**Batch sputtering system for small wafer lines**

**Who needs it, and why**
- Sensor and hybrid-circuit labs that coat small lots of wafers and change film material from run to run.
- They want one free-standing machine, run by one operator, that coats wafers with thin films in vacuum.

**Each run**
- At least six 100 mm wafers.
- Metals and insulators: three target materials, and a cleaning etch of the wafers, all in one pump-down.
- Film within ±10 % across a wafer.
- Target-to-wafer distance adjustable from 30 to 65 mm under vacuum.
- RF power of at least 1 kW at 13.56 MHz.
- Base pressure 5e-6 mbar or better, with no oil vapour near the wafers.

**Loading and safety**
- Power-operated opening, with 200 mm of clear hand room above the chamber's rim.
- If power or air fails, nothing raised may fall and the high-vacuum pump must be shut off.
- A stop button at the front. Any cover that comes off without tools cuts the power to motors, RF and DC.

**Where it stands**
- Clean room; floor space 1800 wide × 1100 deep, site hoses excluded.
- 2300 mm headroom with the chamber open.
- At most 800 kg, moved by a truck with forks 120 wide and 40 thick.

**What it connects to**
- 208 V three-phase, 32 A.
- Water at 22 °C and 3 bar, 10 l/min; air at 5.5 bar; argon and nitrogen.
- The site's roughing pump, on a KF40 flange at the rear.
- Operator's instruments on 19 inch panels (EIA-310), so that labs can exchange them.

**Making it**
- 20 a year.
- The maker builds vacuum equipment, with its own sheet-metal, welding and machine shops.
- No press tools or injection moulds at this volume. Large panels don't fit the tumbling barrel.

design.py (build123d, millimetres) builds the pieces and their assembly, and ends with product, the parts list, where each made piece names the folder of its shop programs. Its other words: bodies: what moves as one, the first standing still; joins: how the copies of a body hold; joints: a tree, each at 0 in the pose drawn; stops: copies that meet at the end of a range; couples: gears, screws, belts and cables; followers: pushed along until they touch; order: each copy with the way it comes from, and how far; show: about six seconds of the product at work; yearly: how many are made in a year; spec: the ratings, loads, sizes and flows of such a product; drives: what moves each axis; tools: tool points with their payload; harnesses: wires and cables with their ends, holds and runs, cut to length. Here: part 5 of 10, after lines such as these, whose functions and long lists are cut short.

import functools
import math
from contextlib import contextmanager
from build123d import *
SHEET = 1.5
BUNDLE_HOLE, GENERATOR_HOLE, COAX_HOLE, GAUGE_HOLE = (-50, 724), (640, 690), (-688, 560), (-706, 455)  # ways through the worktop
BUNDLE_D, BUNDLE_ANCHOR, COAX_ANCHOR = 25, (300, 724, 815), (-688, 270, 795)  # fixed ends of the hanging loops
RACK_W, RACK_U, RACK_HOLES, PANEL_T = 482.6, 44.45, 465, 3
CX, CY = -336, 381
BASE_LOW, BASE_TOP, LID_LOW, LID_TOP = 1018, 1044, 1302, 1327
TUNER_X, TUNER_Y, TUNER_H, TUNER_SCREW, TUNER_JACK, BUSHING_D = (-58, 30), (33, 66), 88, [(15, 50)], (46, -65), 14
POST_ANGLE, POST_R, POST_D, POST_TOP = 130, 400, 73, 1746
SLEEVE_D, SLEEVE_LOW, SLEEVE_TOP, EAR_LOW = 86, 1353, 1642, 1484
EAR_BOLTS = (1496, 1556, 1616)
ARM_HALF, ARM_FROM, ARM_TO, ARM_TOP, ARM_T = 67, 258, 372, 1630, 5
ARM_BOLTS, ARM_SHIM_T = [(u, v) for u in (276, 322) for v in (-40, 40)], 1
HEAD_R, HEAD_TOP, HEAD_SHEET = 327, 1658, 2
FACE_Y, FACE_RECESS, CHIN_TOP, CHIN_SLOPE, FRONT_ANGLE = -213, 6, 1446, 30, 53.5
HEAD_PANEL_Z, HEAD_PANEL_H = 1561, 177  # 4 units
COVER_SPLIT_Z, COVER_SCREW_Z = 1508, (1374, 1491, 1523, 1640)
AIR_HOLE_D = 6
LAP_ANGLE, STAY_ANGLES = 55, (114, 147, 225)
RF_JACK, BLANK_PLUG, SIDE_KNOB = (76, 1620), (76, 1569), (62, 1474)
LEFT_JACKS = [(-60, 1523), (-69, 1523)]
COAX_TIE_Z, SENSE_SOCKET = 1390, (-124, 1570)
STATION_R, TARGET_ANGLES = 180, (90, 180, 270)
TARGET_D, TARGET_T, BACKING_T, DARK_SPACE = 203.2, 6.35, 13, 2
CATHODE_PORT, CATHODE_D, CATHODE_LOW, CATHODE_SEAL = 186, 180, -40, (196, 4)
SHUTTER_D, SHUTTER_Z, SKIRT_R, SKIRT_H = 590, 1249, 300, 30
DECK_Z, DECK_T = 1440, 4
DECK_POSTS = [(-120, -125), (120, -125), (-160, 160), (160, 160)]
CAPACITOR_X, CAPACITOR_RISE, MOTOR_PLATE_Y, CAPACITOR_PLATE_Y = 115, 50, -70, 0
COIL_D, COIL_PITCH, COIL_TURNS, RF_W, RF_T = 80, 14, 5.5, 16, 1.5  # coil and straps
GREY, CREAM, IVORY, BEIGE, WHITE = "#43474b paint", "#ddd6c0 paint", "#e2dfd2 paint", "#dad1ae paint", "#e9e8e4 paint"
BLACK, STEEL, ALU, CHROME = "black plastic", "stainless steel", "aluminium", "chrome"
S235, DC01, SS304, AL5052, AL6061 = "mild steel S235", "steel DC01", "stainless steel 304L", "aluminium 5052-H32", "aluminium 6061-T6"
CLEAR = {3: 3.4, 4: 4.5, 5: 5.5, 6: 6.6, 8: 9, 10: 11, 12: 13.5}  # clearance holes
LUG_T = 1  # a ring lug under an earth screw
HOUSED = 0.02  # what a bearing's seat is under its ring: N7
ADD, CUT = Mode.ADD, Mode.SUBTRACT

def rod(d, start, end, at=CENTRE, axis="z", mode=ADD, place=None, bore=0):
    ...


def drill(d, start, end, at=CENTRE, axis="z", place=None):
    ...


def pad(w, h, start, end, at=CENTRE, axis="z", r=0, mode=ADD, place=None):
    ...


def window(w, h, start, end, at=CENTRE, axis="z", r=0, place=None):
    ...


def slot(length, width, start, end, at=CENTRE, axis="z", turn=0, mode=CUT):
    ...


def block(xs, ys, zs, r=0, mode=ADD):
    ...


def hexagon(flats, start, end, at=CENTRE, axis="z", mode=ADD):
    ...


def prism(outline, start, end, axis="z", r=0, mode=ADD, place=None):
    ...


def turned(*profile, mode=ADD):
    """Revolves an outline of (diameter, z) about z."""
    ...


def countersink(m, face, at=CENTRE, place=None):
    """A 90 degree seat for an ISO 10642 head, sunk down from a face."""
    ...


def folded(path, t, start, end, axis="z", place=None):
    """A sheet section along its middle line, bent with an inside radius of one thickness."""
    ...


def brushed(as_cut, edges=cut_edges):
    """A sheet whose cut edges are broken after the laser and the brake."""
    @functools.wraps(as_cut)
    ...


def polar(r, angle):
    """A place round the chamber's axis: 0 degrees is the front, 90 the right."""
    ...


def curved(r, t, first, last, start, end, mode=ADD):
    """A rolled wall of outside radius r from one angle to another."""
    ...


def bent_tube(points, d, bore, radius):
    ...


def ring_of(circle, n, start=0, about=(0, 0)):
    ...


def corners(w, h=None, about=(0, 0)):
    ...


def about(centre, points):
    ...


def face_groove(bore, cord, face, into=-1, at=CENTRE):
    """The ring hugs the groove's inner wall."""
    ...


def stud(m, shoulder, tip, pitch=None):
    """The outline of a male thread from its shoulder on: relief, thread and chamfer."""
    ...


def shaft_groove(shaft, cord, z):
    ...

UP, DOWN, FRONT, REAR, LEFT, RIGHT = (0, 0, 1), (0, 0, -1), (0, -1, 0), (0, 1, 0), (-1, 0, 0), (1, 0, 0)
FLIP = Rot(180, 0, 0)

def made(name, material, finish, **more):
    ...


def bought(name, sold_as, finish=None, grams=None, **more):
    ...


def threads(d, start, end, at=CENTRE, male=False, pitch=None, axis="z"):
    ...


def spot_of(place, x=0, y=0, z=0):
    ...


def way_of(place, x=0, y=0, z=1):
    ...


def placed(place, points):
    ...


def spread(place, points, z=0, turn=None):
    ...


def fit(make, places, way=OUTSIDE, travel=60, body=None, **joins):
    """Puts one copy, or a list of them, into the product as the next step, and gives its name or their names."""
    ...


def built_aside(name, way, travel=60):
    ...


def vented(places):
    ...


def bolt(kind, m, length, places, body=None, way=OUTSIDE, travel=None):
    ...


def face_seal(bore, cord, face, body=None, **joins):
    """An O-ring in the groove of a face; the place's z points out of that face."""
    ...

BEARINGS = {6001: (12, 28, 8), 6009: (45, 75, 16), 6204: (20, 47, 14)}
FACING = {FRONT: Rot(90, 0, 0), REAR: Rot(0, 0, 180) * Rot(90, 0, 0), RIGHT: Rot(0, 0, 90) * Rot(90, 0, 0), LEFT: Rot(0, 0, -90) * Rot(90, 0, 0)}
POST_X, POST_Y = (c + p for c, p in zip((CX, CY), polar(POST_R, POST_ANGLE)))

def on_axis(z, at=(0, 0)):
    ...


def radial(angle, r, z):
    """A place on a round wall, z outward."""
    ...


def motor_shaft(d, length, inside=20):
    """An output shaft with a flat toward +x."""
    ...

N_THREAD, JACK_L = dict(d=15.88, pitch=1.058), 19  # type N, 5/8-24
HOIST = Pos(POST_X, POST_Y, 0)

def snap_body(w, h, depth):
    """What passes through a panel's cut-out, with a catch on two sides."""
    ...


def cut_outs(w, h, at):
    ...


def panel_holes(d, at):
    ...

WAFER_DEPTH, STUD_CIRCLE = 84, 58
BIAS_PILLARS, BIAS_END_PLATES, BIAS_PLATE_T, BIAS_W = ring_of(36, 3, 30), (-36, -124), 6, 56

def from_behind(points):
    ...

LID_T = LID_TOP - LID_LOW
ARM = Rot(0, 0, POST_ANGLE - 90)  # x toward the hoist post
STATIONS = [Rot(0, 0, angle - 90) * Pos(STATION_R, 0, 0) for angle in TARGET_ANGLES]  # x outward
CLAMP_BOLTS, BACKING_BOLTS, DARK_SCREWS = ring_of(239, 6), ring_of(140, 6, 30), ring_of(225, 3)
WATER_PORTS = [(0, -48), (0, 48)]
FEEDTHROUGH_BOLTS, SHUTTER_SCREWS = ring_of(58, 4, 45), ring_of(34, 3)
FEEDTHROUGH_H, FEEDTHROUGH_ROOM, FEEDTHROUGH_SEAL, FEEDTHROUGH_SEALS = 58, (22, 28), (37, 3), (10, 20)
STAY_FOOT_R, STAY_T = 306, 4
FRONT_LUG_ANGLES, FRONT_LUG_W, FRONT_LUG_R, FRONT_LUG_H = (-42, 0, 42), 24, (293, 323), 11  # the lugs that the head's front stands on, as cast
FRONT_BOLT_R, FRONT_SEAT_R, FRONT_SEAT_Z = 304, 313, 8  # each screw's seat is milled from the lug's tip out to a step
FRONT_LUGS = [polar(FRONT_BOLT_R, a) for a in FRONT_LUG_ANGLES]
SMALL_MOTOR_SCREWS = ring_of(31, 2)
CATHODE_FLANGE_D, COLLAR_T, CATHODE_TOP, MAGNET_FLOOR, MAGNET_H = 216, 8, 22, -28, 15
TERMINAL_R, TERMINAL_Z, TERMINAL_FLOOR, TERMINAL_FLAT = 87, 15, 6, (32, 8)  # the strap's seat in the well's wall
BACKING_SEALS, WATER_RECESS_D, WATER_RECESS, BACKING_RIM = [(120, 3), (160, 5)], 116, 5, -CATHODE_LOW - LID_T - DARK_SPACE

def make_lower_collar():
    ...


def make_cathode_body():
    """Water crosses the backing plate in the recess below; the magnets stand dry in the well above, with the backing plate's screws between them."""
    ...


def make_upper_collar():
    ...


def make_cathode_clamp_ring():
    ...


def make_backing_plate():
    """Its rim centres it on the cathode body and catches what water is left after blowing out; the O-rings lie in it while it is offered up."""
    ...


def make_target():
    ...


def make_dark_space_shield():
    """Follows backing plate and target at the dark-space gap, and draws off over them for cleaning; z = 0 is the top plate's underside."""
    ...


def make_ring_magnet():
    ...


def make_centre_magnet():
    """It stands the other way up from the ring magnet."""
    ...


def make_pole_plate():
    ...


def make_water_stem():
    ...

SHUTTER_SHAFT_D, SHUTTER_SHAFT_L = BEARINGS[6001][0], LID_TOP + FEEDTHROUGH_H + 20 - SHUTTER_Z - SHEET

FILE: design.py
@made("Shutter hub", SS304, STEEL)
def make_shutter_hub():
    """Its neck turns in a finger ring under the top plate, which takes the plasma's current past the bearings"""
    bore, top = SHUTTER_SHAFT_D + 0.1, LID_LOW - SHUTTER_Z - SHEET - 1.5
    with BuildPart() as p:
        turned((bore, 0), (46, 0), (46, 8), (20, 8), (20, top - 2), (18, top), (bore, top))
        drill(4, 0, 8, SHUTTER_SCREWS)
    return p.part


@made("Shutter feedthrough", SS304, STEEL)
def make_shutter_feedthrough():
    """Only the two bearings and the two O-rings touch the shaft"""
    bore, seat, shoulder, (room, floor) = SHUTTER_SHAFT_D + 0.8, BEARINGS[6001][1] - HOUSED, FEEDTHROUGH_H - 2 * BEARINGS[6001][2], FEEDTHROUGH_ROOM
    with BuildPart() as p:
        turned((bore, 0), (72, 0), (72, 8), (40, 8), (40, FEEDTHROUGH_H), (seat, FEEDTHROUGH_H), (seat, shoulder), (room, shoulder), (room, floor), (bore, floor))
        face_groove(*FEEDTHROUGH_SEAL, 0, 1)
        for z in FEEDTHROUGH_SEALS:
            shaft_groove(12, 2.5, z)
        drill(CLEAR[6], 0, 8, FEEDTHROUGH_BOLTS)
    return p.part


@made("Shutter coupling", AL6061, ALU)
def make_shutter_coupling():
    """Stands on the upper bearing and so carries the shutter"""
    with BuildPart() as p:
        turned((12, 0), (16.5, 0), (16.5, 2), (26, 2), (26, 52), (6, 52), (6, 22), (12, 22))
        drill(4, 0, 13, [(0, 11), (0, 44)], "x")
    return p.part


SHUTTER_MOTOR = "geared motor 37 with absolute encoder and position control, an input for each of four stations, 24 V 6 W, 5 rpm, 3 N m"
TUNING_MOTOR = "geared motor 37 with geared cam limit switches for ten turns, 24 V 6 W, 60 rpm, 0.6 N m"


def small_motor_case():
    with BuildPart() as p:
        turned((6.1, 0), (37, 0), (37, -26), (33, -26), (33, -58), (0, -58), (0, -11), (6.1, -11))
        drill(3, -8, 0, SMALL_MOTOR_SCREWS)
    return p.part


@bought("Shutter motor case", SHUTTER_MOTOR, "zinc steel", 220, threads=threads(3, 0, -8, SMALL_MOTOR_SCREWS))
def make_shutter_motor_case():
    return small_motor_case()


@bought("Shutter motor shaft", SHUTTER_MOTOR, STEEL, 7)
def make_shutter_motor_shaft():
    return motor_shaft(6, 24, 10)


@bought("Gas inlet", "compression bulkhead union 316L for 3.2 mm tube, M10 x 1", STEEL, 25, threads=threads(10, 0, -10, male=True, pitch=1))
def make_gas_inlet():
    with BuildPart() as p:
        rod(10, -10, 14)
        hexagon(14, 0, 6)
        hexagon(12, 10, 22)
        drill(2.4, -10, 22)
    return p.part


GAS_TEE_Z, GAS_TEE_HALF = 14, 20


@bought("Gas tee", "compression branch tee 316L, M10 x 1 to two 3.2 mm tubes, FKM seal", STEEL, 45, threads=threads(10, 0, -10, male=True, pitch=1))
def make_gas_tee():
    with BuildPart() as p:
        rod(10, -10, GAS_TEE_Z)
        hexagon(14, 0, 6)
        hexagon(11, -GAS_TEE_HALF, GAS_TEE_HALF, [(0, GAS_TEE_Z)], "x")
        drill(2.4, -10, GAS_TEE_Z)
        drill(2.3, -GAS_TEE_HALF, GAS_TEE_HALF, [(0, GAS_TEE_Z)], "x")
    return p.part


# ================================================================ head: hoist arm
ARM_H = ARM_TOP - SLEEVE_LOW
EAR_T, EAR_END, EAR_BOLT_U, SLIT = 12, 84, 63, 4
SERVICE_U = 343
SERVICE_Z = {"spare": 1572, "control": 1536, "socket": 1501, "gas": 1471, "water in": 1441, "water out": 1411}
COUPLER_Z, HEAD_EARTH_Z, COUPLER_PORTS = 1560, 1420, ring_of(10, 3, 90)  # on the rear cheek


@bought("Arm shim", "laminated stainless shim 13 x 28 x 1, peels in leaves of 0.025", STEEL, 4, material="stainless steel 304")
def make_arm_shim():
    """Peeled at each of the arm's bolts until the top plate lands flat: a leaf tilts it 0.03 degrees at most"""
    with BuildPart() as p:
        rod(28, 0, ARM_SHIM_T, bore=13)
    return p.part


@made("Arm foot", S235, CREAM)
def make_arm_foot():
    """The arm's pieces are drawn about the chamber's axis, x toward the post."""
    t = SLEEVE_LOW - LID_TOP - ARM_SHIM_T
    with BuildPart() as p:
        block((ARM_FROM, 336), (-ARM_HALF, ARM_HALF), (0, t), r=2)
        drill(CLEAR[12], 0, t, ARM_BOLTS)
    return p.part


def arm_cheek(side):
    meets = math.sqrt((SLEEVE_D / 2) ** 2 - (POST_R - ARM_TO) ** 2)
    folded([(ARM_FROM + 2, side * (ARM_HALF - ARM_T / 2)), (ARM_TO - ARM_T / 2, side * (ARM_HALF - ARM_T / 2)), (ARM_TO - ARM_T / 2, side * meets)], ARM_T, 0, ARM_H)


@made("Service cheek", S235, CREAM)
def make_service_cheek():
    with BuildPart() as p:
        arm_cheek(-1)
        for name, d in (("spare", 22), ("control", 20), ("socket", 20), ("gas", 10), ("water in", 16), ("water out", 16)):
            drill(d, -ARM_HALF, ARM_T - ARM_HALF, [(SERVICE_U, SERVICE_Z[name] - SLEEVE_LOW)], "y")
    return p.part


@made("Rear cheek", S235, CREAM)
def make_rear_cheek():
    with BuildPart() as p:
        arm_cheek(1)
        for d, z in ((20, COUPLER_Z), (5, HEAD_EARTH_Z)):  # M20 x 1 and M5
            drill(d, ARM_HALF - ARM_T, ARM_HALF, [(SERVICE_U, z - SLEEVE_LOW)], "y")
    return p.part


@made("Arm cap", S235, CREAM)
def make_arm_cap():
    with BuildPart() as p:
        block((305, ARM_TO), (-ARM_HALF, ARM_HALF), (0, 3), r=2 * ARM_T)
        drill(SLEEVE_D + 0.2, 0, 3, [(POST_R, 0)])
    return p.part


@made("Arm sleeve", S235, CREAM)
def make_arm_sleeve():
    with BuildPart() as p:
        rod(SLEEVE_D, 0, EAR_LOW - SLEEVE_LOW, bore=POST_D)
    return p.part


@made("Arm clamp", S235, CREAM)
def make_arm_clamp():
    """The slit upper half of the sleeve; three bolts draw its ears together."""
    with BuildPart() as p:
        rod(SLEEVE_D, 0, SLEEVE_TOP - EAR_LOW, bore=POST_D)
        window(SLEEVE_D, SLIT, 0, SLEEVE_TOP - EAR_LOW, [(SLEEVE_D / 2, 0)])
    return p.part


def clamp_ear(hole):
    """x from the post's axis, y up."""
    with BuildPart() as p:
        block((SLEEVE_D / 2, EAR_END), (0, ARM_TOP - EAR_LOW), (0, EAR_T))
        drill(hole, 0, EAR_T, [(EAR_BOLT_U, z - EAR_LOW) for z in EAR_BOLTS])
    return p.part


@made("Clamp ear", S235, CREAM)
def make_clamp_ear():
    return clamp_ear(CLEAR[10])


@made("Tapped clamp ear", S235, CREAM)
def make_tapped_clamp_ear():
    return clamp_ear(10)


@made("Cable lug", S235, CREAM)
def make_cable_lug():
    r = SLEEVE_D / 2
    with BuildPart() as p:
        prism([(r, 2), (r + 12, 2), (r + 12, -42), (r + 22, -42), (r + 22, 2), (r + 28, 2), (r + 28, 52), (r, 52)], -2.5, 2.5)
        drill(5, -2.5, 2.5, [(r + 20, 44)])
    return p.part


BUNDLE_TIE = Pos(*BUNDLE_HOLE, SLEEVE_LOW - 30)
BUNDLE_ANGLE = math.degrees(math.atan2(BUNDLE_HOLE[0] - POST_X, POST_Y - BUNDLE_HOLE[1]))


@made("Bundle bracket", S235, CREAM)
def make_bundle_bracket():
    """Holds the head's hoses and cables over their hole in the worktop"""
    reach = math.dist(BUNDLE_HOLE, (POST_X, POST_Y)) - SLEEVE_D / 2 - BUNDLE_D / 2
    with BuildPart() as p:
        folded([(-1.5, 70), (-1.5, 36), (1.5 - reach, 36), (1.5 - reach, -18)], 3, -8, 8, "x")
    return p.part

@bought("Control socket", "M17 panel socket, 17 poles, M20 x 1 thread", "#5c5c48 paint", 30, threads=threads(20, 0, -8, male=True, pitch=1))
def make_control_socket():
    with BuildPart() as p:
        rod(20, -14, 0)
        pad(27, 27, 0, 2.5, r=3)
        rod(19, 2.5, 13)
        rod(15, 2.5, 13, mode=CUT, bore=11)
    return p.part


@bought("Control plug", "M17 plug, 17 poles", "#8c8a7c paint", 35)
def make_control_plug():
    with BuildPart() as p:
        turned((0, 13), (11, 13), (11, 4), (15, 4), (15, 13), (22, 13), (22, 24), (16, 26), (15, 38), (0, 38))
    return p.part


@bought("Pilot air coupler", "push-in bulkhead for three 4 mm hoses, M20 x 1", BLACK, 14, threads=threads(20, 0, -8, male=True, pitch=1))
def make_pilot_air_coupler():
    with BuildPart() as p:
        rod(20, -14, 14)
        hexagon(24, 0, 6)
        drill(2.5, -14, 14, COUPLER_PORTS)
    return p.part


@bought("Water bulkhead", "all-acetal push-in bulkhead union for 10 mm hose, M16 x 1", "#c8503c plastic", 22, material="acetal (POM)", threads=threads(16, 0, -10, male=True, pitch=1))
def make_water_bulkhead():
    """Insulates the water from the earthed arm, so that the whole hanging hose parts a live cathode from earth."""
    with BuildPart() as p:
        rod(16, -24, 18)
        hexagon(22, 0, 7)
        drill(7, -24, 18)
    return p.part


# ================================================================ head: matching network, all of it
DECK_TOP = DECK_Z + DECK_T
UPRIGHT_T, UPRIGHT_SCREWS, MOTOR_WEB = 12, [(-25, 0), (25, 0)], 4
CAPACITOR_SCREWS = ring_of(44, 3, 90)
CAPACITOR_L = 120
CAPACITOR_FACE = CAPACITOR_PLATE_Y + UPRIGHT_T / 2
CAPACITOR_REAR = CAPACITOR_FACE + CAPACITOR_L
COIL_L, COIL_Y = COIL_PITCH * COIL_TURNS, CAPACITOR_REAR + RF_T / 2
DECK_HALF, DECK_FRONT = 180, -140
DECK_TIES = {name: (x, DECK_FRONT + 3) for name, x in (("left", -150), ("middle", 0), ("right", 150))}
DETECTOR, DC_FILTER = Pos(CAPACITOR_X, 158, 0), Pos(-48, -48, 0) * Rot(0, 0, 90)
RF_BOX, RF_BOX_SCREWS, DETECTOR_STUD_Z = (56, 36, 30), [(-33, 0), (33, 0)], 38
BRACKET_T, BRACKET_FEET = 3, [(side * 22, CAPACITOR_FACE - 17) for side in (-1, 1)]
STANDOFF_H, COIL_LEG = 25, 45
COIL_FEET = [(-COIL_L / 2, COIL_Y + COIL_D / 2), (COIL_L / 2, COIL_Y - COIL_D / 2)]


@made("Deck post", AL6061, ALU, threads=threads(8, -2, -12, male=True))
def make_deck_post():
    with BuildPart() as p:
        turned((0, DECK_Z - LID_TOP), (16, DECK_Z - LID_TOP), (16, 0), *stud(8, 0, -12), (0, -12))
        drill(6, DECK_Z - LID_TOP - 16, DECK_Z - LID_TOP)
    return p.part


@made("Network deck", AL5052, ALU)
def make_network_deck():
    with BuildPart() as p:
        block((-DECK_HALF, DECK_HALF), (DECK_FRONT, DECK_HALF), (0, DECK_T), r=20)
        slot(10, 4, 0, DECK_T, about((0, 5), DECK_TIES.values()))
        drill(4, 0, DECK_T, placed(DETECTOR, RF_BOX_SCREWS) + placed(DC_FILTER, RF_BOX_SCREWS))
        drill(CLEAR[6], 0, DECK_T, DECK_POSTS)
        drill(12, 0, DECK_T)
        drill(CLEAR[3], 0, DECK_T, SMALL_MOTOR_SCREWS)
        drill(CLEAR[5], 0, DECK_T, COIL_FEET + about((-CAPACITOR_X, 0), BRACKET_FEET))
        for at in ((-CAPACITOR_X, MOTOR_PLATE_Y), (CAPACITOR_X, MOTOR_PLATE_Y), (CAPACITOR_X, CAPACITOR_PLATE_Y)):
            drill(CLEAR[5], 0, DECK_T, about(at, UPRIGHT_SCREWS))
    return p.part


@made("Capacitor upright", AL6061, ALU)
def make_capacitor_upright():
    """Two carry the capacitors' motors; the third carries the load capacitor and earths its face to the deck. z = 0 is its middle plane, y = 0 the shaft."""
    half = UPRIGHT_T / 2
    with BuildPart() as p:
        block((-36, 36), (-CAPACITOR_RISE, 36), (-half, half))
        drill(14, -half, half)
        drill(CLEAR[4], -half, half, CAPACITOR_SCREWS)
        drill(CLEAR[3], -half, half, SMALL_MOTOR_SCREWS)
        drill(6.5, -half, half - MOTOR_WEB, SMALL_MOTOR_SCREWS)
        drill(5, -CAPACITOR_RISE, 16 - CAPACITOR_RISE, UPRIGHT_SCREWS, "y")
    return p.part


@made("Capacitor bracket", "copper", "silver")
def make_capacitor_bracket():
    """Carries the live tune capacitor on two standoffs; the output strap is screwed through it to the capacitor's face, metal on metal."""
    y, z = CAPACITOR_FACE - BRACKET_T / 2, STANDOFF_H + BRACKET_T / 2
    with BuildPart() as p:
        folded([(BRACKET_FEET[0][1] - 10, z), (y, z), (y, CAPACITOR_RISE + 32)], BRACKET_T, -32, 32, "x")
        drill(14, y - BRACKET_T, y + BRACKET_T, [(0, CAPACITOR_RISE)], "y")
        drill(CLEAR[4], y - BRACKET_T, y + BRACKET_T, about((0, CAPACITOR_RISE), CAPACITOR_SCREWS), "y")
        drill(CLEAR[5], STANDOFF_H, STANDOFF_H + BRACKET_T, BRACKET_FEET)
    return p.part


@bought("Tuning motor case", TUNING_MOTOR, "zinc steel", 240, threads=threads(3, 0, -8, SMALL_MOTOR_SCREWS))
def make_tuning_motor_case():
    """Just before either end of the capacitor's travel a cam opens the motor's own circuit; a diode across that switch lets it run back."""
    with BuildPart() as p:
        add(small_motor_case())
        block((-14, 14), (12, 34), (-26, -2), r=3)  # cams and switches
    return p.part


@bought("Tuning motor shaft", TUNING_MOTOR, STEEL, 8)
def make_tuning_motor_shaft():
    return motor_shaft(6, 26, 10)


VACUUM_CAPACITOR = "variable vacuum capacitor 25-1000 pF, 5 kV, ten turns"


@bought("Vacuum capacitor", VACUUM_CAPACITOR, "copper", 900, threads=threads(4, 0, -10, CAPACITOR_SCREWS) + threads(6, -CAPACITOR_L, 16 - CAPACITOR_L))
def make_vacuum_capacitor():
    with BuildPart() as p:
        turned((6.1, 0), (60, 0), (60, -25), (68, -25), (68, -38), (64, -38), (64, -88), (68, -88), (68, -102), (40, -108), (40, -CAPACITOR_L), (0, -CAPACITOR_L), (0, -21), (6.1, -21))
        drill(4, -10, 0, CAPACITOR_SCREWS)
        drill(6, -CAPACITOR_L, 16 - CAPACITOR_L)
    return p.part


@bought("Vacuum capacitor shaft", VACUUM_CAPACITOR, STEEL, 10)
def make_vacuum_capacitor_shaft():
    return motor_shaft(6, 26)


COUPLING_L = CAPACITOR_PLATE_Y - MOTOR_PLATE_Y - UPRIGHT_T - 4


@made("Insulating coupling", "PEEK", "#c9b99a plastic")
def make_insulating_coupling():
    with BuildPart() as p:
        rod(20, -COUPLING_L / 2, COUPLING_L / 2, bore=6)
        drill(4, 0, 10, [(0, side * (COUPLING_L / 2 - 6)) for side in (-1, 1)], "x")
    return p.part


@made("Matching coil", "copper", "silver")
def make_matching_coil():
    """Silvered 6 mm tube wound about z, both legs toward -y."""
    with BuildPart() as p:
        with BuildLine() as path:
            coil = Helix(COIL_PITCH, COIL_L, COIL_D / 2)
        with BuildSketch(Plane(coil @ 0, z_dir=coil % 0)):
            Circle(3)
            Circle(2, mode=CUT)
        sweep(path=path.line, is_frenet=True)
        extrude(p.faces().filter_by(GeomType.PLANE), amount=COIL_LEG, dir=FRONT)
    return p.part


@made("Coil terminal", "brass C360", "brass", threads=threads(5, -2, -8, male=True))
def make_coil_terminal():
    with BuildPart() as p:
        turned((0, 7), (6.2, 7), (6.2, 18), (16, 18), (16, 0), *stud(5, 0, -8), (0, -8))
    return p.part


@bought("Ceramic standoff", "steatite standoff 19 x 25, M5 both ends", "white plastic", 18, threads=threads(5, 0, 10) + threads(5, 15, STANDOFF_H))
def make_ceramic_standoff():
    with BuildPart() as p:
        rod(19, 0, STANDOFF_H)
        drill(5, 0, 10)
        drill(5, 15, STANDOFF_H)
    return p.part


def rf_box():
    length, width, height = RF_BOX
    pad(length + 20, width, 0, 2, r=3)
    pad(length, width, 2, height, r=3)
    drill(CLEAR[4], 0, 2, RF_BOX_SCREWS)


@bought("RF detector", "RF phase, magnitude and power detector module, 13.56 MHz, 1.5 kW through", ALU, 140, threads=threads(4, DETECTOR_STUD_Z, DETECTOR_STUD_Z + 6, male=True))
def make_rf_detector():
    with BuildPart() as p:
        rf_box()
        rod(BUSHING_D, RF_BOX[2], DETECTOR_STUD_Z)  # ceramic bushing: keeps stud and strap off the earthed case
        rod(4, DETECTOR_STUD_Z, DETECTOR_STUD_Z + 6)
    return p.part


@bought("DC filter", "RF blocking filter module for DC sputtering, 1 kV 2 A, with a bias divider on its output", ALU, 160)
def make_dc_filter():
    with BuildPart() as p:
        rf_box()
    return p.part


# ================================================================ head: front, covers and panel
HEAD_H = HEAD_TOP - LID_TOP
COVER_H = HEAD_H - HEAD_SHEET
COVER_R = HEAD_R - HEAD_SHEET  # inside the rolled covers
FRONT_BACK = polar(HEAD_R, FRONT_ANGLE)[1]
ARM_SPREAD = math.degrees(math.asin((ARM_HALF + 1) / COVER_R))
CAST_WALL = 6
PANEL_SCREWS = corners(RACK_HOLES, 101.6)  # as on any panel of 4 units
LID_SCREWS = [(x, FRONT_BACK + 12) for x in (-180, 0, 180)] + [polar(STAY_FOOT_R, a) for a in STAY_ANGLES]
CHIN = Pos(0, FACE_Y, CHIN_TOP - LID_TOP) * Rot(CHIN_SLOPE, 0, 0)  # z out of the sloping face, y up it
NEEDLE_VALVES, TOGGLE_VALVES = [(57, -37), (57, -77)], [(-41, -41), (-41, -79)]
TOGGLE_VALVE_PLACES = [CHIN * Pos(*at) * Rot(0, 0, turn) for at, turn in zip(TOGGLE_VALVES, (5, 75))]
HEAD_FACE = on_axis(HEAD_PANEL_Z, (0, FACE_Y + FACE_RECESS - PANEL_T)) * FACING[FRONT]
STAY_R, STAY_SWITCH_Z, STAY_SWITCH_IN, COVER_SWITCH_L = COVER_R - 0.2, (1440, 1575), 40, 32
COVER_SWITCHES = {"lid": Rot(0, 0, STAY_ANGLES[2]) * Pos(0, STAY_SWITCH_IN - STAY_R, LID_TOP + COVER_H), "wrap": radial(STAY_ANGLES[2], COVER_R, STAY_SWITCH_Z[1]),
                  "upper side": radial(STAY_ANGLES[0], COVER_R, STAY_SWITCH_Z[1]), "lower side": radial(STAY_ANGLES[0], COVER_R, STAY_SWITCH_Z[0])}
UPPER_ROW, LOWER_ROW = 22, -56
HEAD_ROCKERS, HEAD_LAMP, RF_BUTTON = [(-178, UPPER_ROW), (178, UPPER_ROW)], [(-178, -2)], [(127, LOWER_ROW)]
MODE_AT, BIAS_AT, SELECTOR_AT, SHUTTER_KNOB, POWER_KNOB = (-88, UPPER_ROW), (0, UPPER_ROW), (88, UPPER_ROW), (-178, LOWER_ROW), (178, LOWER_ROW)
EDGE_METERS = corners(86, 31, (0, -57.5))
GAS = Pos(262, -43, 0) * Rot(0, 0, -21)  # the gas valves on the lid: x along their flow, y along the row
GAS_ROW, GAS_RISE, GAS_BASE_T, MANIFOLD_X = [(0, -41), (0, 0), (0, 41)], 28, 15, -58
GAS_BASE_SCREWS, GAS_PILOT = [(0, -20.5), (0, 20.5)], (-8, 8)
GAS_PILOTS = about(GAS_PILOT, GAS_ROW)
HEAD_FAN_AT, HEAD_FAN, HEAD_FAN_SCREWS = (-100, 170), (80, 25), corners(71.5)
GAS_DROP_X, GAS_OUTLET = -215, (-41, 14)  # the outlet's y and z
GAS_LINE = (MANIFOLD_X - 11 - 104 - GAS_DROP_X, 75, 20)  # run, drop and bend
GAS_DROP = on_axis(HEAD_TOP + GAS_RISE - GAS_LINE[1]) * GAS * Pos(GAS_DROP_X, *GAS_OUTLET)
PANEL_SEAT = (RACK_W + 1, HEAD_PANEL_H + 2)
FOOT_SEAM_Z, FOOT_SEAM, FRONT_BLEND = 35, (1.5, 1), 3


def head_front_casting(stock=0):
    """A slice of the head's drum, cut back to a flat face over a sloping chin; drawn about the chamber's axis, z = 0 on the top plate."""
    chin, panel, reach = CHIN_TOP - LID_TOP, HEAD_PANEL_Z - LID_TOP, HEAD_R + 10
    fall = (reach + FACE_Y) * math.tan(math.radians(CHIN_SLOPE))
    inner_y, inner_chin = FACE_Y + FACE_RECESS + CAST_WALL, chin - 1
    with BuildPart() as room:
        rod(2 * (HEAD_R - CAST_WALL), -stock, HEAD_H - 8)
        prism([(inner_y, HEAD_H), (inner_y, inner_chin), (inner_y - reach - FACE_Y, inner_chin - fall), (-reach, inner_chin - fall), (-reach, HEAD_H)], -reach, reach, "x", mode=CUT)
    with BuildPart() as p:
        rod(2 * HEAD_R, -stock, HEAD_H)
        prism([(FACE_Y, HEAD_H), (FACE_Y, chin), (-reach, chin - fall), (-reach, HEAD_H)], -reach, reach, "x", mode=CUT)
        fillet(p.edges().group_by(Axis.Z)[-1], FRONT_BLEND)
        fillet([edge for edge in p.edges().filter_by(GeomType.ELLIPSE) if edge.center().Z < chin], FRONT_BLEND)
        rod(2 * reach, FOOT_SEAM_Z - FOOT_SEAM[0], FOOT_SEAM_Z, mode=CUT, bore=2 * (HEAD_R - FOOT_SEAM[1]))  # seam over the foot band
        block((-reach, reach), (FRONT_BACK, reach), (-stock, HEAD_H), mode=CUT)
        add(room.part, mode=CUT)
        for side in (-1, 1):  # laps for the rolled covers
            curved(COVER_R, 8, *sorted((side * (FRONT_ANGLE - 1), side * (LAP_ANGLE + 1.5))), -stock, COVER_H)
        block((-230, 230), (inner_y - 1, FRONT_BACK + 22), (HEAD_H - 10, COVER_H))  # ledge for the lid
        for angle in FRONT_LUG_ANGLES:
            pad(FRONT_LUG_W, FRONT_LUG_R[1] - FRONT_LUG_R[0], -stock, FRONT_LUG_H, [(0, -sum(FRONT_LUG_R) / 2)], r=4, place=Rot(0, 0, angle))
        window(*PANEL_SEAT, FACE_Y, FACE_Y + FACE_RECESS, [(0, panel)], "y", r=2)
        window(RACK_W - 32, HEAD_PANEL_H - 10, FACE_Y, inner_y + 1, [(0, panel)], "y", r=6)
        window(RACK_W - 6, 11, FACE_Y, FACE_Y + 1.5, [(0, chin + 8)], "y")  # sunk band under the panel
    return p.part


@made("Head front", "aluminium A356", CREAM)
def make_head_front():
    with BuildPart() as p:
        add(head_front_casting())
        for angle in FRONT_LUG_ANGLES:  # the screws' seats
            window(2 * FRONT_LUG_W, 2 * (FRONT_SEAT_R - FRONT_LUG_R[0]), FRONT_SEAT_Z, FRONT_LUG_H, [(0, -FRONT_LUG_R[0])], place=Rot(0, 0, angle))
        drill(CLEAR[6], 0, FRONT_SEAT_Z, FRONT_LUGS)
        drill(4, HEAD_H - 10, COVER_H, LID_SCREWS[:3])
        drill(5, FACE_Y, FRONT_BACK, about((0, HEAD_PANEL_Z - LID_TOP), PANEL_SCREWS), "y")
        drill(12, -15, 1, NEEDLE_VALVES + TOGGLE_VALVES, place=CHIN)  # M12 x 1
        for side in (-1, 1):
            for z in COVER_SCREW_Z:
                drill(4, -9, 0.5, place=radial(side * LAP_ANGLE, COVER_R, z - LID_TOP))
    return p.part


@made("Head panel", AL5052, CREAM)
def make_head_panel():
    with BuildPart() as p:
        pad(RACK_W, HEAD_PANEL_H, -PANEL_T, 0, r=2)
        panel_holes(CLEAR[5], PANEL_SCREWS)
        panel_holes(10.2, [MODE_AT, SELECTOR_AT, SHUTTER_KNOB, POWER_KNOB])
        panel_holes(6.5, [BIAS_AT])
        panel_holes(CLEAR[3], about(BIAS_AT, BIAS_PILLARS))  # under the dial
        countersink(3, 0, about(BIAS_AT, BIAS_PILLARS))
        panel_holes(8.2, HEAD_LAMP)
        panel_holes(16.2, RF_BUTTON)
        cut_outs(19, 12.7, HEAD_ROCKERS)
        cut_outs(52, 13, EDGE_METERS)
    return p.part


EDGE_METER = "edgewise moving-coil meter 57 x 17, 1 mA, snap-in"


@bought("Edge meter case", EDGE_METER, "#9b9488 plastic", 35)
def make_edge_meter_case():
    with BuildPart() as p:
        snap_body(52, 13, 50)
        pad(57, 17, 0, 3, r=1)
    return p.part


@bought("Edge meter scale", EDGE_METER, "white plastic", 4)
def make_edge_meter_scale():
    with BuildPart() as p:
        with BuildSketch(Plane.XZ):
            with BuildLine():
                Polyline((-23, 4), (-23, 3), (23, 3), (23, 4))
                ThreePointArc((23, 4), (0, 8), (-23, 4))
            make_face()
        extrude(amount=5, both=True)
        window(0.6, 4, 4, 8, [(x, -3) for x in range(-18, 19, 9)])
    return p.part


@made("Cover stay", AL5052, ALU)
def make_cover_stay():
    """Stands inside the rolled covers, its back on y = 0, and takes their switches"""
    m = STAY_T / 2
    with BuildPart() as p:
        folded([(30, m), (m, m), (m, COVER_H - m), (STAY_SWITCH_IN + 12, COVER_H - m)], STAY_T, -11, 11, "x")
        drill(CLEAR[6], 0, STAY_T, [(0, STAY_R - STAY_FOOT_R)])
        drill(4, COVER_H - STAY_T, COVER_H, [(0, STAY_R - STAY_FOOT_R)])
        drill(4, 0, STAY_T, [(0, z - LID_TOP) for z in COVER_SCREW_Z], "y")
        drill(12, COVER_H - STAY_T, COVER_H, [(0, STAY_SWITCH_IN)])  # M12 x 1
        drill(12, 0, STAY_T, [(0, z - LID_TOP) for z in STAY_SWITCH_Z], "y")
    return p.part


@bought("Cover switch", "ball plunger interlock switch M12 x 1 with lock nut, open when released, 24 V 2 A", CHROME, 30, threads=threads(12, -0.8, -COVER_SWITCH_L, male=True, pitch=1))
def make_cover_switch():
    nut = STAY_R - STAY_T - COVER_R
    with BuildPart() as p:
        turned((0, 0), (2, -0.02), (5, -0.8), (12, -0.8), (12, -COVER_SWITCH_L), (0, -COVER_SWITCH_L))
        hexagon(17, nut - 4, nut)
    return p.part


def cover_holes(holes):
    for d, places in holes.items():
        for angle, z in places:
            drill(d, -5, 1, place=radial(angle, HEAD_R, z - LID_TOP))


RIGHT_ARC = (FRONT_ANGLE + 0.1, POST_ANGLE - ARM_SPREAD)
UPPER_SCREWS = [(a, z) for a in (LAP_ANGLE, STAY_ANGLES[0]) for z in COVER_SCREW_Z[2:]]
LOWER_SCREWS = [(a, z) for a in (LAP_ANGLE, STAY_ANGLES[0]) for z in COVER_SCREW_Z[:2]]
WRAP_SCREWS = [(a, z) for a in (*STAY_ANGLES[1:], -LAP_ANGLE) for z in COVER_SCREW_Z]
WRAP_ARC, SEAM_ARC, ARM_NOTCH = (RIGHT_ARC[1] + 0.1, 360 - RIGHT_ARC[0]), (LAP_ANGLE + 1.7, STAY_ANGLES[0] - 2.2), (POST_ANGLE + ARM_SPREAD, ARM_TOP + 4 - LID_TOP)
UPPER_HOLES = {CLEAR[4]: UPPER_SCREWS, 16.2: [RF_JACK], 25.2: [BLANK_PLUG]}
INLET_ANGLE = 180
AIR_HOLES = [(INLET_ANGLE + 2 * k, LID_TOP + 40 + 12 * row) for k in range(-9, 10) for row in range(4)]  # the fan's inlet
LOWER_HOLES, WRAP_HOLES = {CLEAR[4]: LOWER_SCREWS, 10.2: [SIDE_KNOB]}, {CLEAR[4]: WRAP_SCREWS, 16.2: LEFT_JACKS, 20.3: [SENSE_SOCKET], AIR_HOLE_D: AIR_HOLES}


@made("Upper side cover", AL5052, CREAM)
@brushed
def make_upper_side_cover():
    with BuildPart() as p:
        curved(HEAD_R, HEAD_SHEET, *RIGHT_ARC, COVER_SPLIT_Z + 3 - LID_TOP, COVER_H)
        cover_holes(UPPER_HOLES)
    return p.part


@made("Lower side cover", AL5052, CREAM)
@brushed
def make_lower_side_cover():
    with BuildPart() as p:
        curved(HEAD_R, HEAD_SHEET, *RIGHT_ARC, 0, COVER_SPLIT_Z - 3 - LID_TOP)
        cover_holes(LOWER_HOLES)
    return p.part


@made("Seam strip", AL5052, ALU)
def make_seam_strip():
    """Closes the gap between the side covers against RF."""
    with BuildPart() as p:
        curved(COVER_R, HEAD_SHEET, *SEAM_ARC, -13, 13)
    return p.part


@made("Wrap cover", AL5052, CREAM)
@brushed
def make_wrap_cover():
    with BuildPart() as p:
        curved(HEAD_R, HEAD_SHEET, *WRAP_ARC, 0, COVER_H)
        curved(HEAD_R + 1, 4, RIGHT_ARC[1], ARM_NOTCH[0], 0, ARM_NOTCH[1], CUT)
        cover_holes(WRAP_HOLES)
    return p.part


BAFFLE_GAP, BAFFLE_FACET, BAFFLE_FOOT, BAFFLE_Z = 12, 12, 3.5, (0.5, 160)  # facet and foot in degrees


@made("Inlet baffle", AL5052, CREAM)
def make_inlet_baffle():
    """An earthed duct behind the air holes, shut at the sides and by the top plate: the air leaves at its top, and nothing straight gets past it. Its middle faces -y"""
    r, side = COVER_R - SHEET / 2, 2 * BAFFLE_FACET
    half = [polar(r - BAFFLE_GAP, BAFFLE_FACET), polar(r - BAFFLE_GAP, side), polar(r, side), polar(r, side + BAFFLE_FOOT)]
    with BuildPart() as p:
        folded([*from_behind(half)[::-1], polar(r - BAFFLE_GAP, 0), *half], SHEET, *BAFFLE_Z)
    return p.part


COAX_ANGLE = math.degrees(math.atan2(COAX_HOLE[0] - CX, CY - COAX_HOLE[1]))


@made("Coax bracket", AL5052, CREAM)
def make_coax_bracket():
    """Holds both coaxial cables over their hole in the worktop"""
    reach = math.dist(COAX_HOLE, (CX, CY)) - HEAD_R - 8
    with BuildPart() as p:
        folded([(-1, -10), (-1, -50), (1 - reach, -50), (1 - reach, 15)], 2, -8, 8, "x")
    return p.part


@made("Head lid", AL5052, CREAM)
@brushed
def make_head_lid():
    with BuildPart() as p:
        rod(2 * HEAD_R, 0, HEAD_SHEET)
        block((-HEAD_R, HEAD_R), (-HEAD_R, FRONT_BACK + 0.5), (0, HEAD_SHEET), mode=CUT)
        drill(CLEAR[4], 0, HEAD_SHEET, LID_SCREWS + placed(GAS, GAS_BASE_SCREWS) + about(HEAD_FAN_AT, HEAD_FAN_SCREWS))
        drill(10, 0, HEAD_SHEET, placed(GAS, [(GAS_DROP_X, GAS_OUTLET[0]), *GAS_PILOTS]))
        slot(60, 4, 0, HEAD_SHEET, about(HEAD_FAN_AT, [(7 * k, 0) for k in range(-4, 5)]), turn=90)  # the fan's outlet
    return p.part


def fan(size, depth, screws):
    """Two flanges, a duct, and seven pitched blades on the hub"""
    with BuildPart() as p:
        for z in (0, depth - 6):
            pad(size, size, z, z + 6, r=5)
        rod(size - 1, 6, depth - 6)
        rod(size - 5, 0, depth, mode=CUT, bore=0.42 * size)
        for k in range(7):
            pad(1.5, 0.9 * depth, 0.15 * size, size / 2 - 2.4, axis="x", place=Pos(0, 0, depth / 2) * Rot(0, 0, 360 * k / 7) * Rot(40, 0, 0))
        drill(4, 0, 6, screws)
    return p.part


@bought("Head fan", "fan 80 x 25, 24 V 2 W", BLACK, 85, threads=threads(4, 0, 6, HEAD_FAN_SCREWS))
def make_head_fan():
    """Draws the matching network's heat out through the lid."""
    return fan(*HEAD_FAN, HEAD_FAN_SCREWS)


@bought("RF jack", "N bulkhead jack, 50 ohm", CHROME, 35, threads=threads(start=-HEAD_SHEET, end=JACK_L, male=True, **N_THREAD))
def make_rf_jack():
    """Its flange lies behind a rolled cover."""
    with BuildPart() as p:
        turned((0, -16), (3, -16), (3, -6), (21, -6), (21, -2.2), (15.88, -2.2), (15.88, JACK_L), (8.2, JACK_L), (8.2, 10), (0, 10))
    return p.part


@bought("Jack nut", "nut 5/8-24 for an N jack", CHROME, 4, threads=threads(start=0, end=3, **N_THREAD))
def make_jack_nut():
    with BuildPart() as p:
        hexagon(22, 0, 3)
        drill(15.88, 0, 3)
    return p.part


def n_plug(length):
    with BuildPart() as p:
        turned((15.88, 9), (21, 9), (21, 27), (16, 28), (16, length - 6), (13, length), (0, length), (0, 19), (15.88, 19))
    return p.part


@bought("RF plug", "N cable plug, 50 ohm", CHROME, 40, threads=threads(start=9, end=19, **N_THREAD))
def make_rf_plug():
    return n_plug(40)


@bought("Booted plug", "N cable plug with boot, 50 ohm", BLACK, 50, threads=threads(start=9, end=19, **N_THREAD))
def make_booted_plug():
    return n_plug(64)


@bought("Hole plug", "snap-in hole plug 25", "zinc steel", 5)
def make_hole_plug():
    with BuildPart() as p:
        turned((0, 1.5), (26, 1.2), (30, 0), (25, 0), (25, -2.3), (26, -2.3), (24.5, -7), (23, -7), (23, 0), (0, 0))
    return p.part


VALVE_BUSHING = threads(12, 0, -8, male=True, pitch=1)
VALVE_TAIL, VALVE_PORTS = 36, [(-2.7, 0), (2.7, 0)]


@bought("Needle valve", "panel metering valve 316L with vernier handle, 3.2 mm tube, M12 x 1", "#3a3830 paint", 90, threads=VALVE_BUSHING)
def make_needle_valve():
    with BuildPart() as p:
        turned((0, -VALVE_TAIL), (11, -VALVE_TAIL), (11, -8), (12, -8), (12, 0), (15, 0), (15, 18), (19, 20), (19, 37), (17, 38), (0, 38))
        drill(1.6, 24, 38, ring_of(19.6, 16))
        drill(2.3, -VALVE_TAIL, -12, VALVE_PORTS)
    return p.part


@bought("Toggle valve", "panel toggle valve 316L, 3.2 mm tube, M12 x 1", "#4a4840 paint", 70, threads=VALVE_BUSHING)
def make_toggle_valve():
    with BuildPart() as p:
        turned((0, -VALVE_TAIL), (11, -VALVE_TAIL), (11, -8), (12, -8), (12, 10), (6, 10), (6, 16), (0, 16))
        hexagon(16, 0, 3)
        drill(2.3, -VALVE_TAIL, -12, VALVE_PORTS)
        prism([(6, 13), (6, 22), (-6, 22), (-26, 19), (-26, 16), (-6, 15)], -3.5, 3.5, "y")
    return p.part


@made("Gas valve base", AL6061, ALU)
def make_gas_valve_base():
    with BuildPart() as p:
        pad(26, 112, 0, GAS_BASE_T, r=2)
        drill(4, 0, GAS_BASE_T, GAS_BASE_SCREWS)
        drill(CLEAR[5], 0, GAS_BASE_T, GAS_ROW)
        drill(10, 0, 6, GAS_ROW)
        drill(5, 0, GAS_BASE_T, GAS_PILOTS)  # pilot air rises here
    return p.part


@bought("Gas valve", "air-operated bellows valve 316L, normally shut, face seal 1/4 inlet, tube stub outlet, pilot port in its foot", CHROME, 260, material="stainless steel 316L", threads=threads(5, -13, -5))
def make_gas_valve():
    """z = 0 is the line of flow, along x."""
    with BuildPart() as p:
        pad(28, 26, GAS_BASE_T - GAS_RISE, 13, r=3)
        turned((0, 13), (22, 13), (22, 22), (16, 24), (16, 32), (29, 34), (29, 71), (26, 74), (0, 74))
        hexagon(22, 24, 30)
        rod(9.5, MANIFOLD_X + 7, 44, axis="x")
        hexagon(19, 20, 40, axis="x")
        drill(4.6, MANIFOLD_X, 44, axis="x")
        drill(5, -13, -5)
        drill(2, -13, 10, [GAS_PILOT])
    return p.part


ELBOW_Z, ELBOW_REACH = 10, 14


@bought("Pilot elbow", "swivel push-in elbow, M5 to 4 mm hose", BLACK, 4, threads=threads(5, 0, -4, male=True))
def make_pilot_elbow():
    with BuildPart() as p:
        rod(5, -4, 0)
        hexagon(8, 0, 4)
        pad(9, 9, 4, ELBOW_Z + 4.5, r=2)
        rod(8, -ELBOW_REACH, 0, [(0, ELBOW_Z)], "x")
        drill(2.5, -4, ELBOW_Z)
        drill(2.4, -ELBOW_REACH, 0, [(0, ELBOW_Z)], "x")
    return p.part


@bought("Dust cap", "push-on dust cap for a face seal 1/4", "#1f7fd0 plastic", 2)
def make_dust_cap():
    with BuildPart() as p:
        turned((9.5, 0), (21, 0), (21, 12), (0, 12), (0, 4), (9.5, 4))
    return p.part


@made("Gas manifold", "stainless steel 316L", STEEL)
def make_gas_manifold():
    with BuildPart() as p:
        prism([(-56, -11), (56, -11), (56, 11), (-26, 11), (-26, 34), (-56, 34)], -11, 11, "x", r=4.5)
        drill(4.6, 0, 34, GAS_ROW[:1])
        drill(6, 26, 34, GAS_ROW[:1])
        drill(4.6, -50, 56, axis="y")
        drill(6, 48, 56, axis="y")
        drill(6, -56, -48, axis="y")
        drill(4.6, 0, 11, [(y, 0) for _, y in GAS_ROW], "x")
        drill(9.6, 7, 11, [(y, 0) for _, y in GAS_ROW], "x")
        drill(4.6, -11, 0, [GAS_OUTLET], "x")
        drill(9.6, -11, -7, [GAS_OUTLET], "x")
    return p.part


@made("Manifold plug", "stainless steel 316L", STEEL)
def make_manifold_plug():
    with BuildPart() as p:
        turned((0, 0), (5.9, 0), (5.9, -7.5), (4.9, -8), (0, -8))
    return p.part


@bought("Gas filter", "in-line sintered gas filter 316L, 0.5 micron, weld ends", STEEL, 110, material="stainless steel 316L")
def make_gas_filter():
    with BuildPart() as p:
        rod(9.5, -4, 110)
        rod(24, 25, 60)
        hexagon(19, 72, 100)
        drill(4.6, -4, 110)
        drill(6.4, 104, 110)
    return p.part


@made("Gas line", "stainless steel 316L", STEEL)
def make_gas_line():
    run, drop, radius = GAS_LINE
    with BuildPart() as p:
        bent_tube([(run, 0, 0), (0, 0, 0), (0, 0, -drop)], 6.35, 4.55, radius)
    return p.part


@bought("Gas reducer", "compression reducing union 316L, 6.35 to 3.2 mm tube", STEEL, 30)
def make_gas_reducer():
    with BuildPart() as p:
        hexagon(14, -6, 12)
        hexagon(11, -20, -6)
        drill(6.35, 0, 12)
        drill(2.3, -20, 0)
    return p.part


# ================================================================ head: RF straps, about the chamber's axis with z = 0 on the deck
# The line from the generator passes the detector and meets the load capacitor, whose other end is earthed. Coil and tune capacitor
# lead on in series to the mode selector, which feeds the target selector, the bias capacitor or the table.
STUD_Y, STUD_DROP = FACE_Y + FACE_RECESS - PANEL_T + WAFER_DEPTH + RF_T / 2, 18
CATHODE_LUG_Z, CATHODE_LUG_R = LID_TOP + TERMINAL_Z - DECK_TOP, STATION_R + TERMINAL_R - RF_T / 2
CATHODE_RISER_R, CATHODE_JOG_Z = STATION_R + 60, CATHODE_LUG_Z + 25
MODE_STUDS = {"network": 240, "targets": 60, "bias in": 0, "bias out": 300, "table": 180}
SELECTOR_STUDS = {"common": 120, "right": 0, "rear": 60, "left": 240}


def switch_stud(switch, angle):
    x, z = ring_of(STUD_CIRCLE, 1, angle, switch)[0]
    return x, STUD_Y, HEAD_PANEL_Z + z - DECK_TOP


def rf_strap(path, normal, first, last):
    """A flat conductor along its middle line, for screws of two sizes at its ends; it is folded where it leaves its own plane."""
    points, normal, radius = [Vector(*at) for at in path], Vector(*normal), 1.5 * RF_T
    ways = [(b - a).normalized() for a, b in zip(points, points[1:])]
    with BuildSketch() as section:
        Rectangle(RF_T, RF_W)
    across = lambda at, way: Plane(at, x_dir=normal, z_dir=way).location * section.sketch
    start, eyes = points[0], [Plane(points[0], z_dir=normal).location]
    with BuildPart() as p:
        for point, way, onward in zip(points[1:], ways, ways[1:] + ways[-1:]):
            angle = way.get_angle(onward) * (abs(onward.dot(normal)) > 1e-6)
            trim = radius * math.tan(math.radians(angle / 2))
            extrude(across(start, way), amount=(point - start).length - trim, dir=way)
            if angle:
                axis = Axis(point - way * trim + normal * math.copysign(radius, onward.dot(normal)), way.cross(onward))
                revolve(across(point - way * trim, way), axis, angle)
                normal = normal.rotate(Axis((0, 0, 0), axis.direction), angle)
            else:
                eyes.append(Plane(point, z_dir=normal).location)
            start = point + onward * trim
        for eye in eyes:
            rod(RF_W, -RF_T / 2, RF_T / 2, place=eye)
        for m, eye in ((first, eyes[0]), (last, eyes[-1])):
            drill(CLEAR[m], -RF_T, RF_T, place=eye)
    return p.part


@made("Input strap", "copper", "silver")
def make_input_strap():
    y, z = COIL_Y + RF_T, DETECTOR_STUD_Z + RF_T / 2
    return rf_strap([(CAPACITOR_X, y, CAPACITOR_RISE), (CAPACITOR_X, y, z), spot_of(DETECTOR, z=z)], REAR, 6, 4)


@made("Coil strap", "copper", "silver")
def make_coil_strap():
    """About the coil's middle."""
    x, y, z = COIL_L / 2 + 24, -COIL_D / 2, STANDOFF_H + RF_T / 2
    return rf_strap([(COIL_L / 2, y, z), (x, y, z), (x, 0, z), (x, 0, CAPACITOR_RISE), (CAPACITOR_X, 0, CAPACITOR_RISE)], UP, 5, 6)


@made("Output strap", "copper", "silver")
def make_output_strap():
    (x, _, z), y, low = switch_stud(MODE_AT, MODE_STUDS["network"]), CAPACITOR_FACE - BRACKET_T - RF_T / 2, CAPACITOR_RISE + CAPACITOR_SCREWS[0][1]
    run = [(-CAPACITOR_X, y), (-CAPACITOR_X, y - 25), (x, STUD_Y + 25), (x, STUD_Y)]
    return rf_strap([(*run[0], low), *((*at, z - STUD_DROP) for at in run), (x, STUD_Y, z)], REAR, 4, 4)

@made("Selector link", "copper", "silver")
def make_selector_link():
    x, y, z = switch_stud(SELECTOR_AT, SELECTOR_STUDS["common"])
    return rf_strap([(-x, y, z), (24 - x, y, z + 24), (x - 24, y, z + 24), (x, y, z)], REAR, 4, 4)


def cathode_strap(angle, height, *onward):
    foot = [(CATHODE_LUG_R, CATHODE_LUG_Z), (CATHODE_LUG_R, CATHODE_JOG_Z), (CATHODE_RISER_R, CATHODE_JOG_Z), (CATHODE_RISER_R, height)]
    return rf_strap([*((*polar(r, angle), z) for r, z in foot), *onward], (*polar(1, angle), 0), 5, 4)


@made("Right cathode strap", "copper", "silver")
def make_right_cathode_strap():
    x, y, z = switch_stud(SELECTOR_AT, SELECTOR_STUDS["right"])
    return cathode_strap(TARGET_ANGLES[0], z, (CATHODE_RISER_R, y, z), (x, y, z))


@made("Rear cathode strap", "copper", "silver")
def make_rear_cathode_strap():
    x, y, z = switch_stud(SELECTOR_AT, SELECTOR_STUDS["rear"])
    return cathode_strap(TARGET_ANGLES[1], high := z + STUD_DROP, (0, 210, high), (x, 110, high), (x, y, high), (x, y, z))


@made("Left cathode strap", "copper", "silver")
def make_left_cathode_strap():
    x, y, z = switch_stud(SELECTOR_AT, SELECTOR_STUDS["left"])
    return cathode_strap(TARGET_ANGLES[2], high := z + STUD_DROP - 4, (-210, 0, high), (x, -70, high), (x, y, high), (x, y, z))


# ================================================================ head: assembly
def fit_cathode(station):
    at = lambda z: on_axis(LID_TOP) * station * Pos(0, 0, z)
    face_seal(*CATHODE_SEAL, at(0))
    fit(make_lower_collar, at(0))
    face_seal(*CATHODE_SEAL, at(COLLAR_T))
    with built_aside(f"cathode {STATIONS.index(station) + 1}", UP):
        body = fit(make_cathode_body, at(0))
        magnets = [fit(make, at(MAGNET_FLOOR), glue=body) for make in (make_ring_magnet, make_centre_magnet)]
        fit(make_pole_plate, at(MAGNET_FLOOR + MAGNET_H), magnet=magnets)
        fit(make_water_stem, spread(at(MAGNET_FLOOR), WATER_PORTS))
    fit(make_upper_collar, at(CATHODE_TOP))
    fit(make_cathode_clamp_ring, at(CATHODE_TOP + 6))
    bolt("Cap", 6, 45, spread(at(CATHODE_TOP + 16), CLAMP_BOLTS))
    with built_aside(f"target {STATIONS.index(station) + 1}", DOWN):
        backing = fit(make_backing_plate, at(CATHODE_LOW))
        fit(make_target, at(CATHODE_LOW - BACKING_T), DOWN, solder=backing)  # indium bond
        for seal in BACKING_SEALS:
            face_seal(*seal, at(CATHODE_LOW))
    bolt("Cap", 6, 20, spread(at(MAGNET_FLOOR), BACKING_BOLTS), travel=75)
    fit(make_dark_space_shield, at(-LID_T), DOWN)
    vented(spread(at(-LID_T - 4), DARK_SCREWS, 0, FLIP))


def fit_arm():
    arm = on_axis(0) * ARM
    post = arm * Pos(POST_R, 0, 0)
    fit(make_arm_shim, spread(arm, ARM_BOLTS, LID_TOP))
    with built_aside("hoist arm", UP):
        foot = fit(make_arm_foot, arm * Pos(0, 0, LID_TOP + ARM_SHIM_T))
        cheeks = [fit(make, arm * Pos(0, 0, SLEEVE_LOW), weld=foot) for make in (make_service_cheek, make_rear_cheek)]
        sleeve = fit(make_arm_sleeve, post * Pos(0, 0, SLEEVE_LOW), way_of(arm, 1, 0, 0), weld=cheeks)
        clamp = fit(make_arm_clamp, post * Pos(0, 0, EAR_LOW), weld=cheeks)
        for make, y in ((make_clamp_ear, -SLIT / 2), (make_tapped_clamp_ear, SLIT / 2 + EAR_T)):
            fit(make, post * Pos(0, y, EAR_LOW) * FACING[FRONT], way_of(arm, 1, 0, 0), weld=clamp)
        fit(make_arm_cap, arm * Pos(0, 0, ARM_TOP), weld=cheeks + [clamp])
        fit(make_cable_lug, post * Pos(0, 0, SLEEVE_LOW) * FACING[FRONT], way_of(arm, 1, 0, 0), weld=sleeve)
        fit(make_bundle_bracket, HOIST * Pos(0, 0, BUNDLE_TIE.position.Z) * Rot(0, 0, BUNDLE_ANGLE) * Pos(0, -SLEEVE_D / 2, 0), REAR, weld=sleeve)
    bolt("Hex", 12, 40, spread(arm, ARM_BOLTS, SLEEVE_LOW), way=[(0, 0, 80), tuple(way_of(arm, -100, 0, 0))])
    fit(make_control_socket, [service("control"), service("socket")])
    fit(make_gas_inlet, service("gas"))
    fit(make_water_bulkhead, [service("water in"), service("water out")])
    fit(make_pilot_air_coupler, behind_arm(COUPLER_Z))
    bolt("Pan", 5, 12, behind_arm(HEAD_EARTH_Z) * Pos(0, 0, LUG_T))
    fit_tie_mounts("arm")
    return clamp


def behind_arm(z):
    return on_axis(0) * ARM * Pos(SERVICE_U, ARM_HALF, z) * FACING[REAR]


def service(name):
    """A connector's place on the arm's front cheek."""
    return on_axis(0) * ARM * Pos(SERVICE_U, -ARM_HALF, SERVICE_Z[name]) * FACING[FRONT]
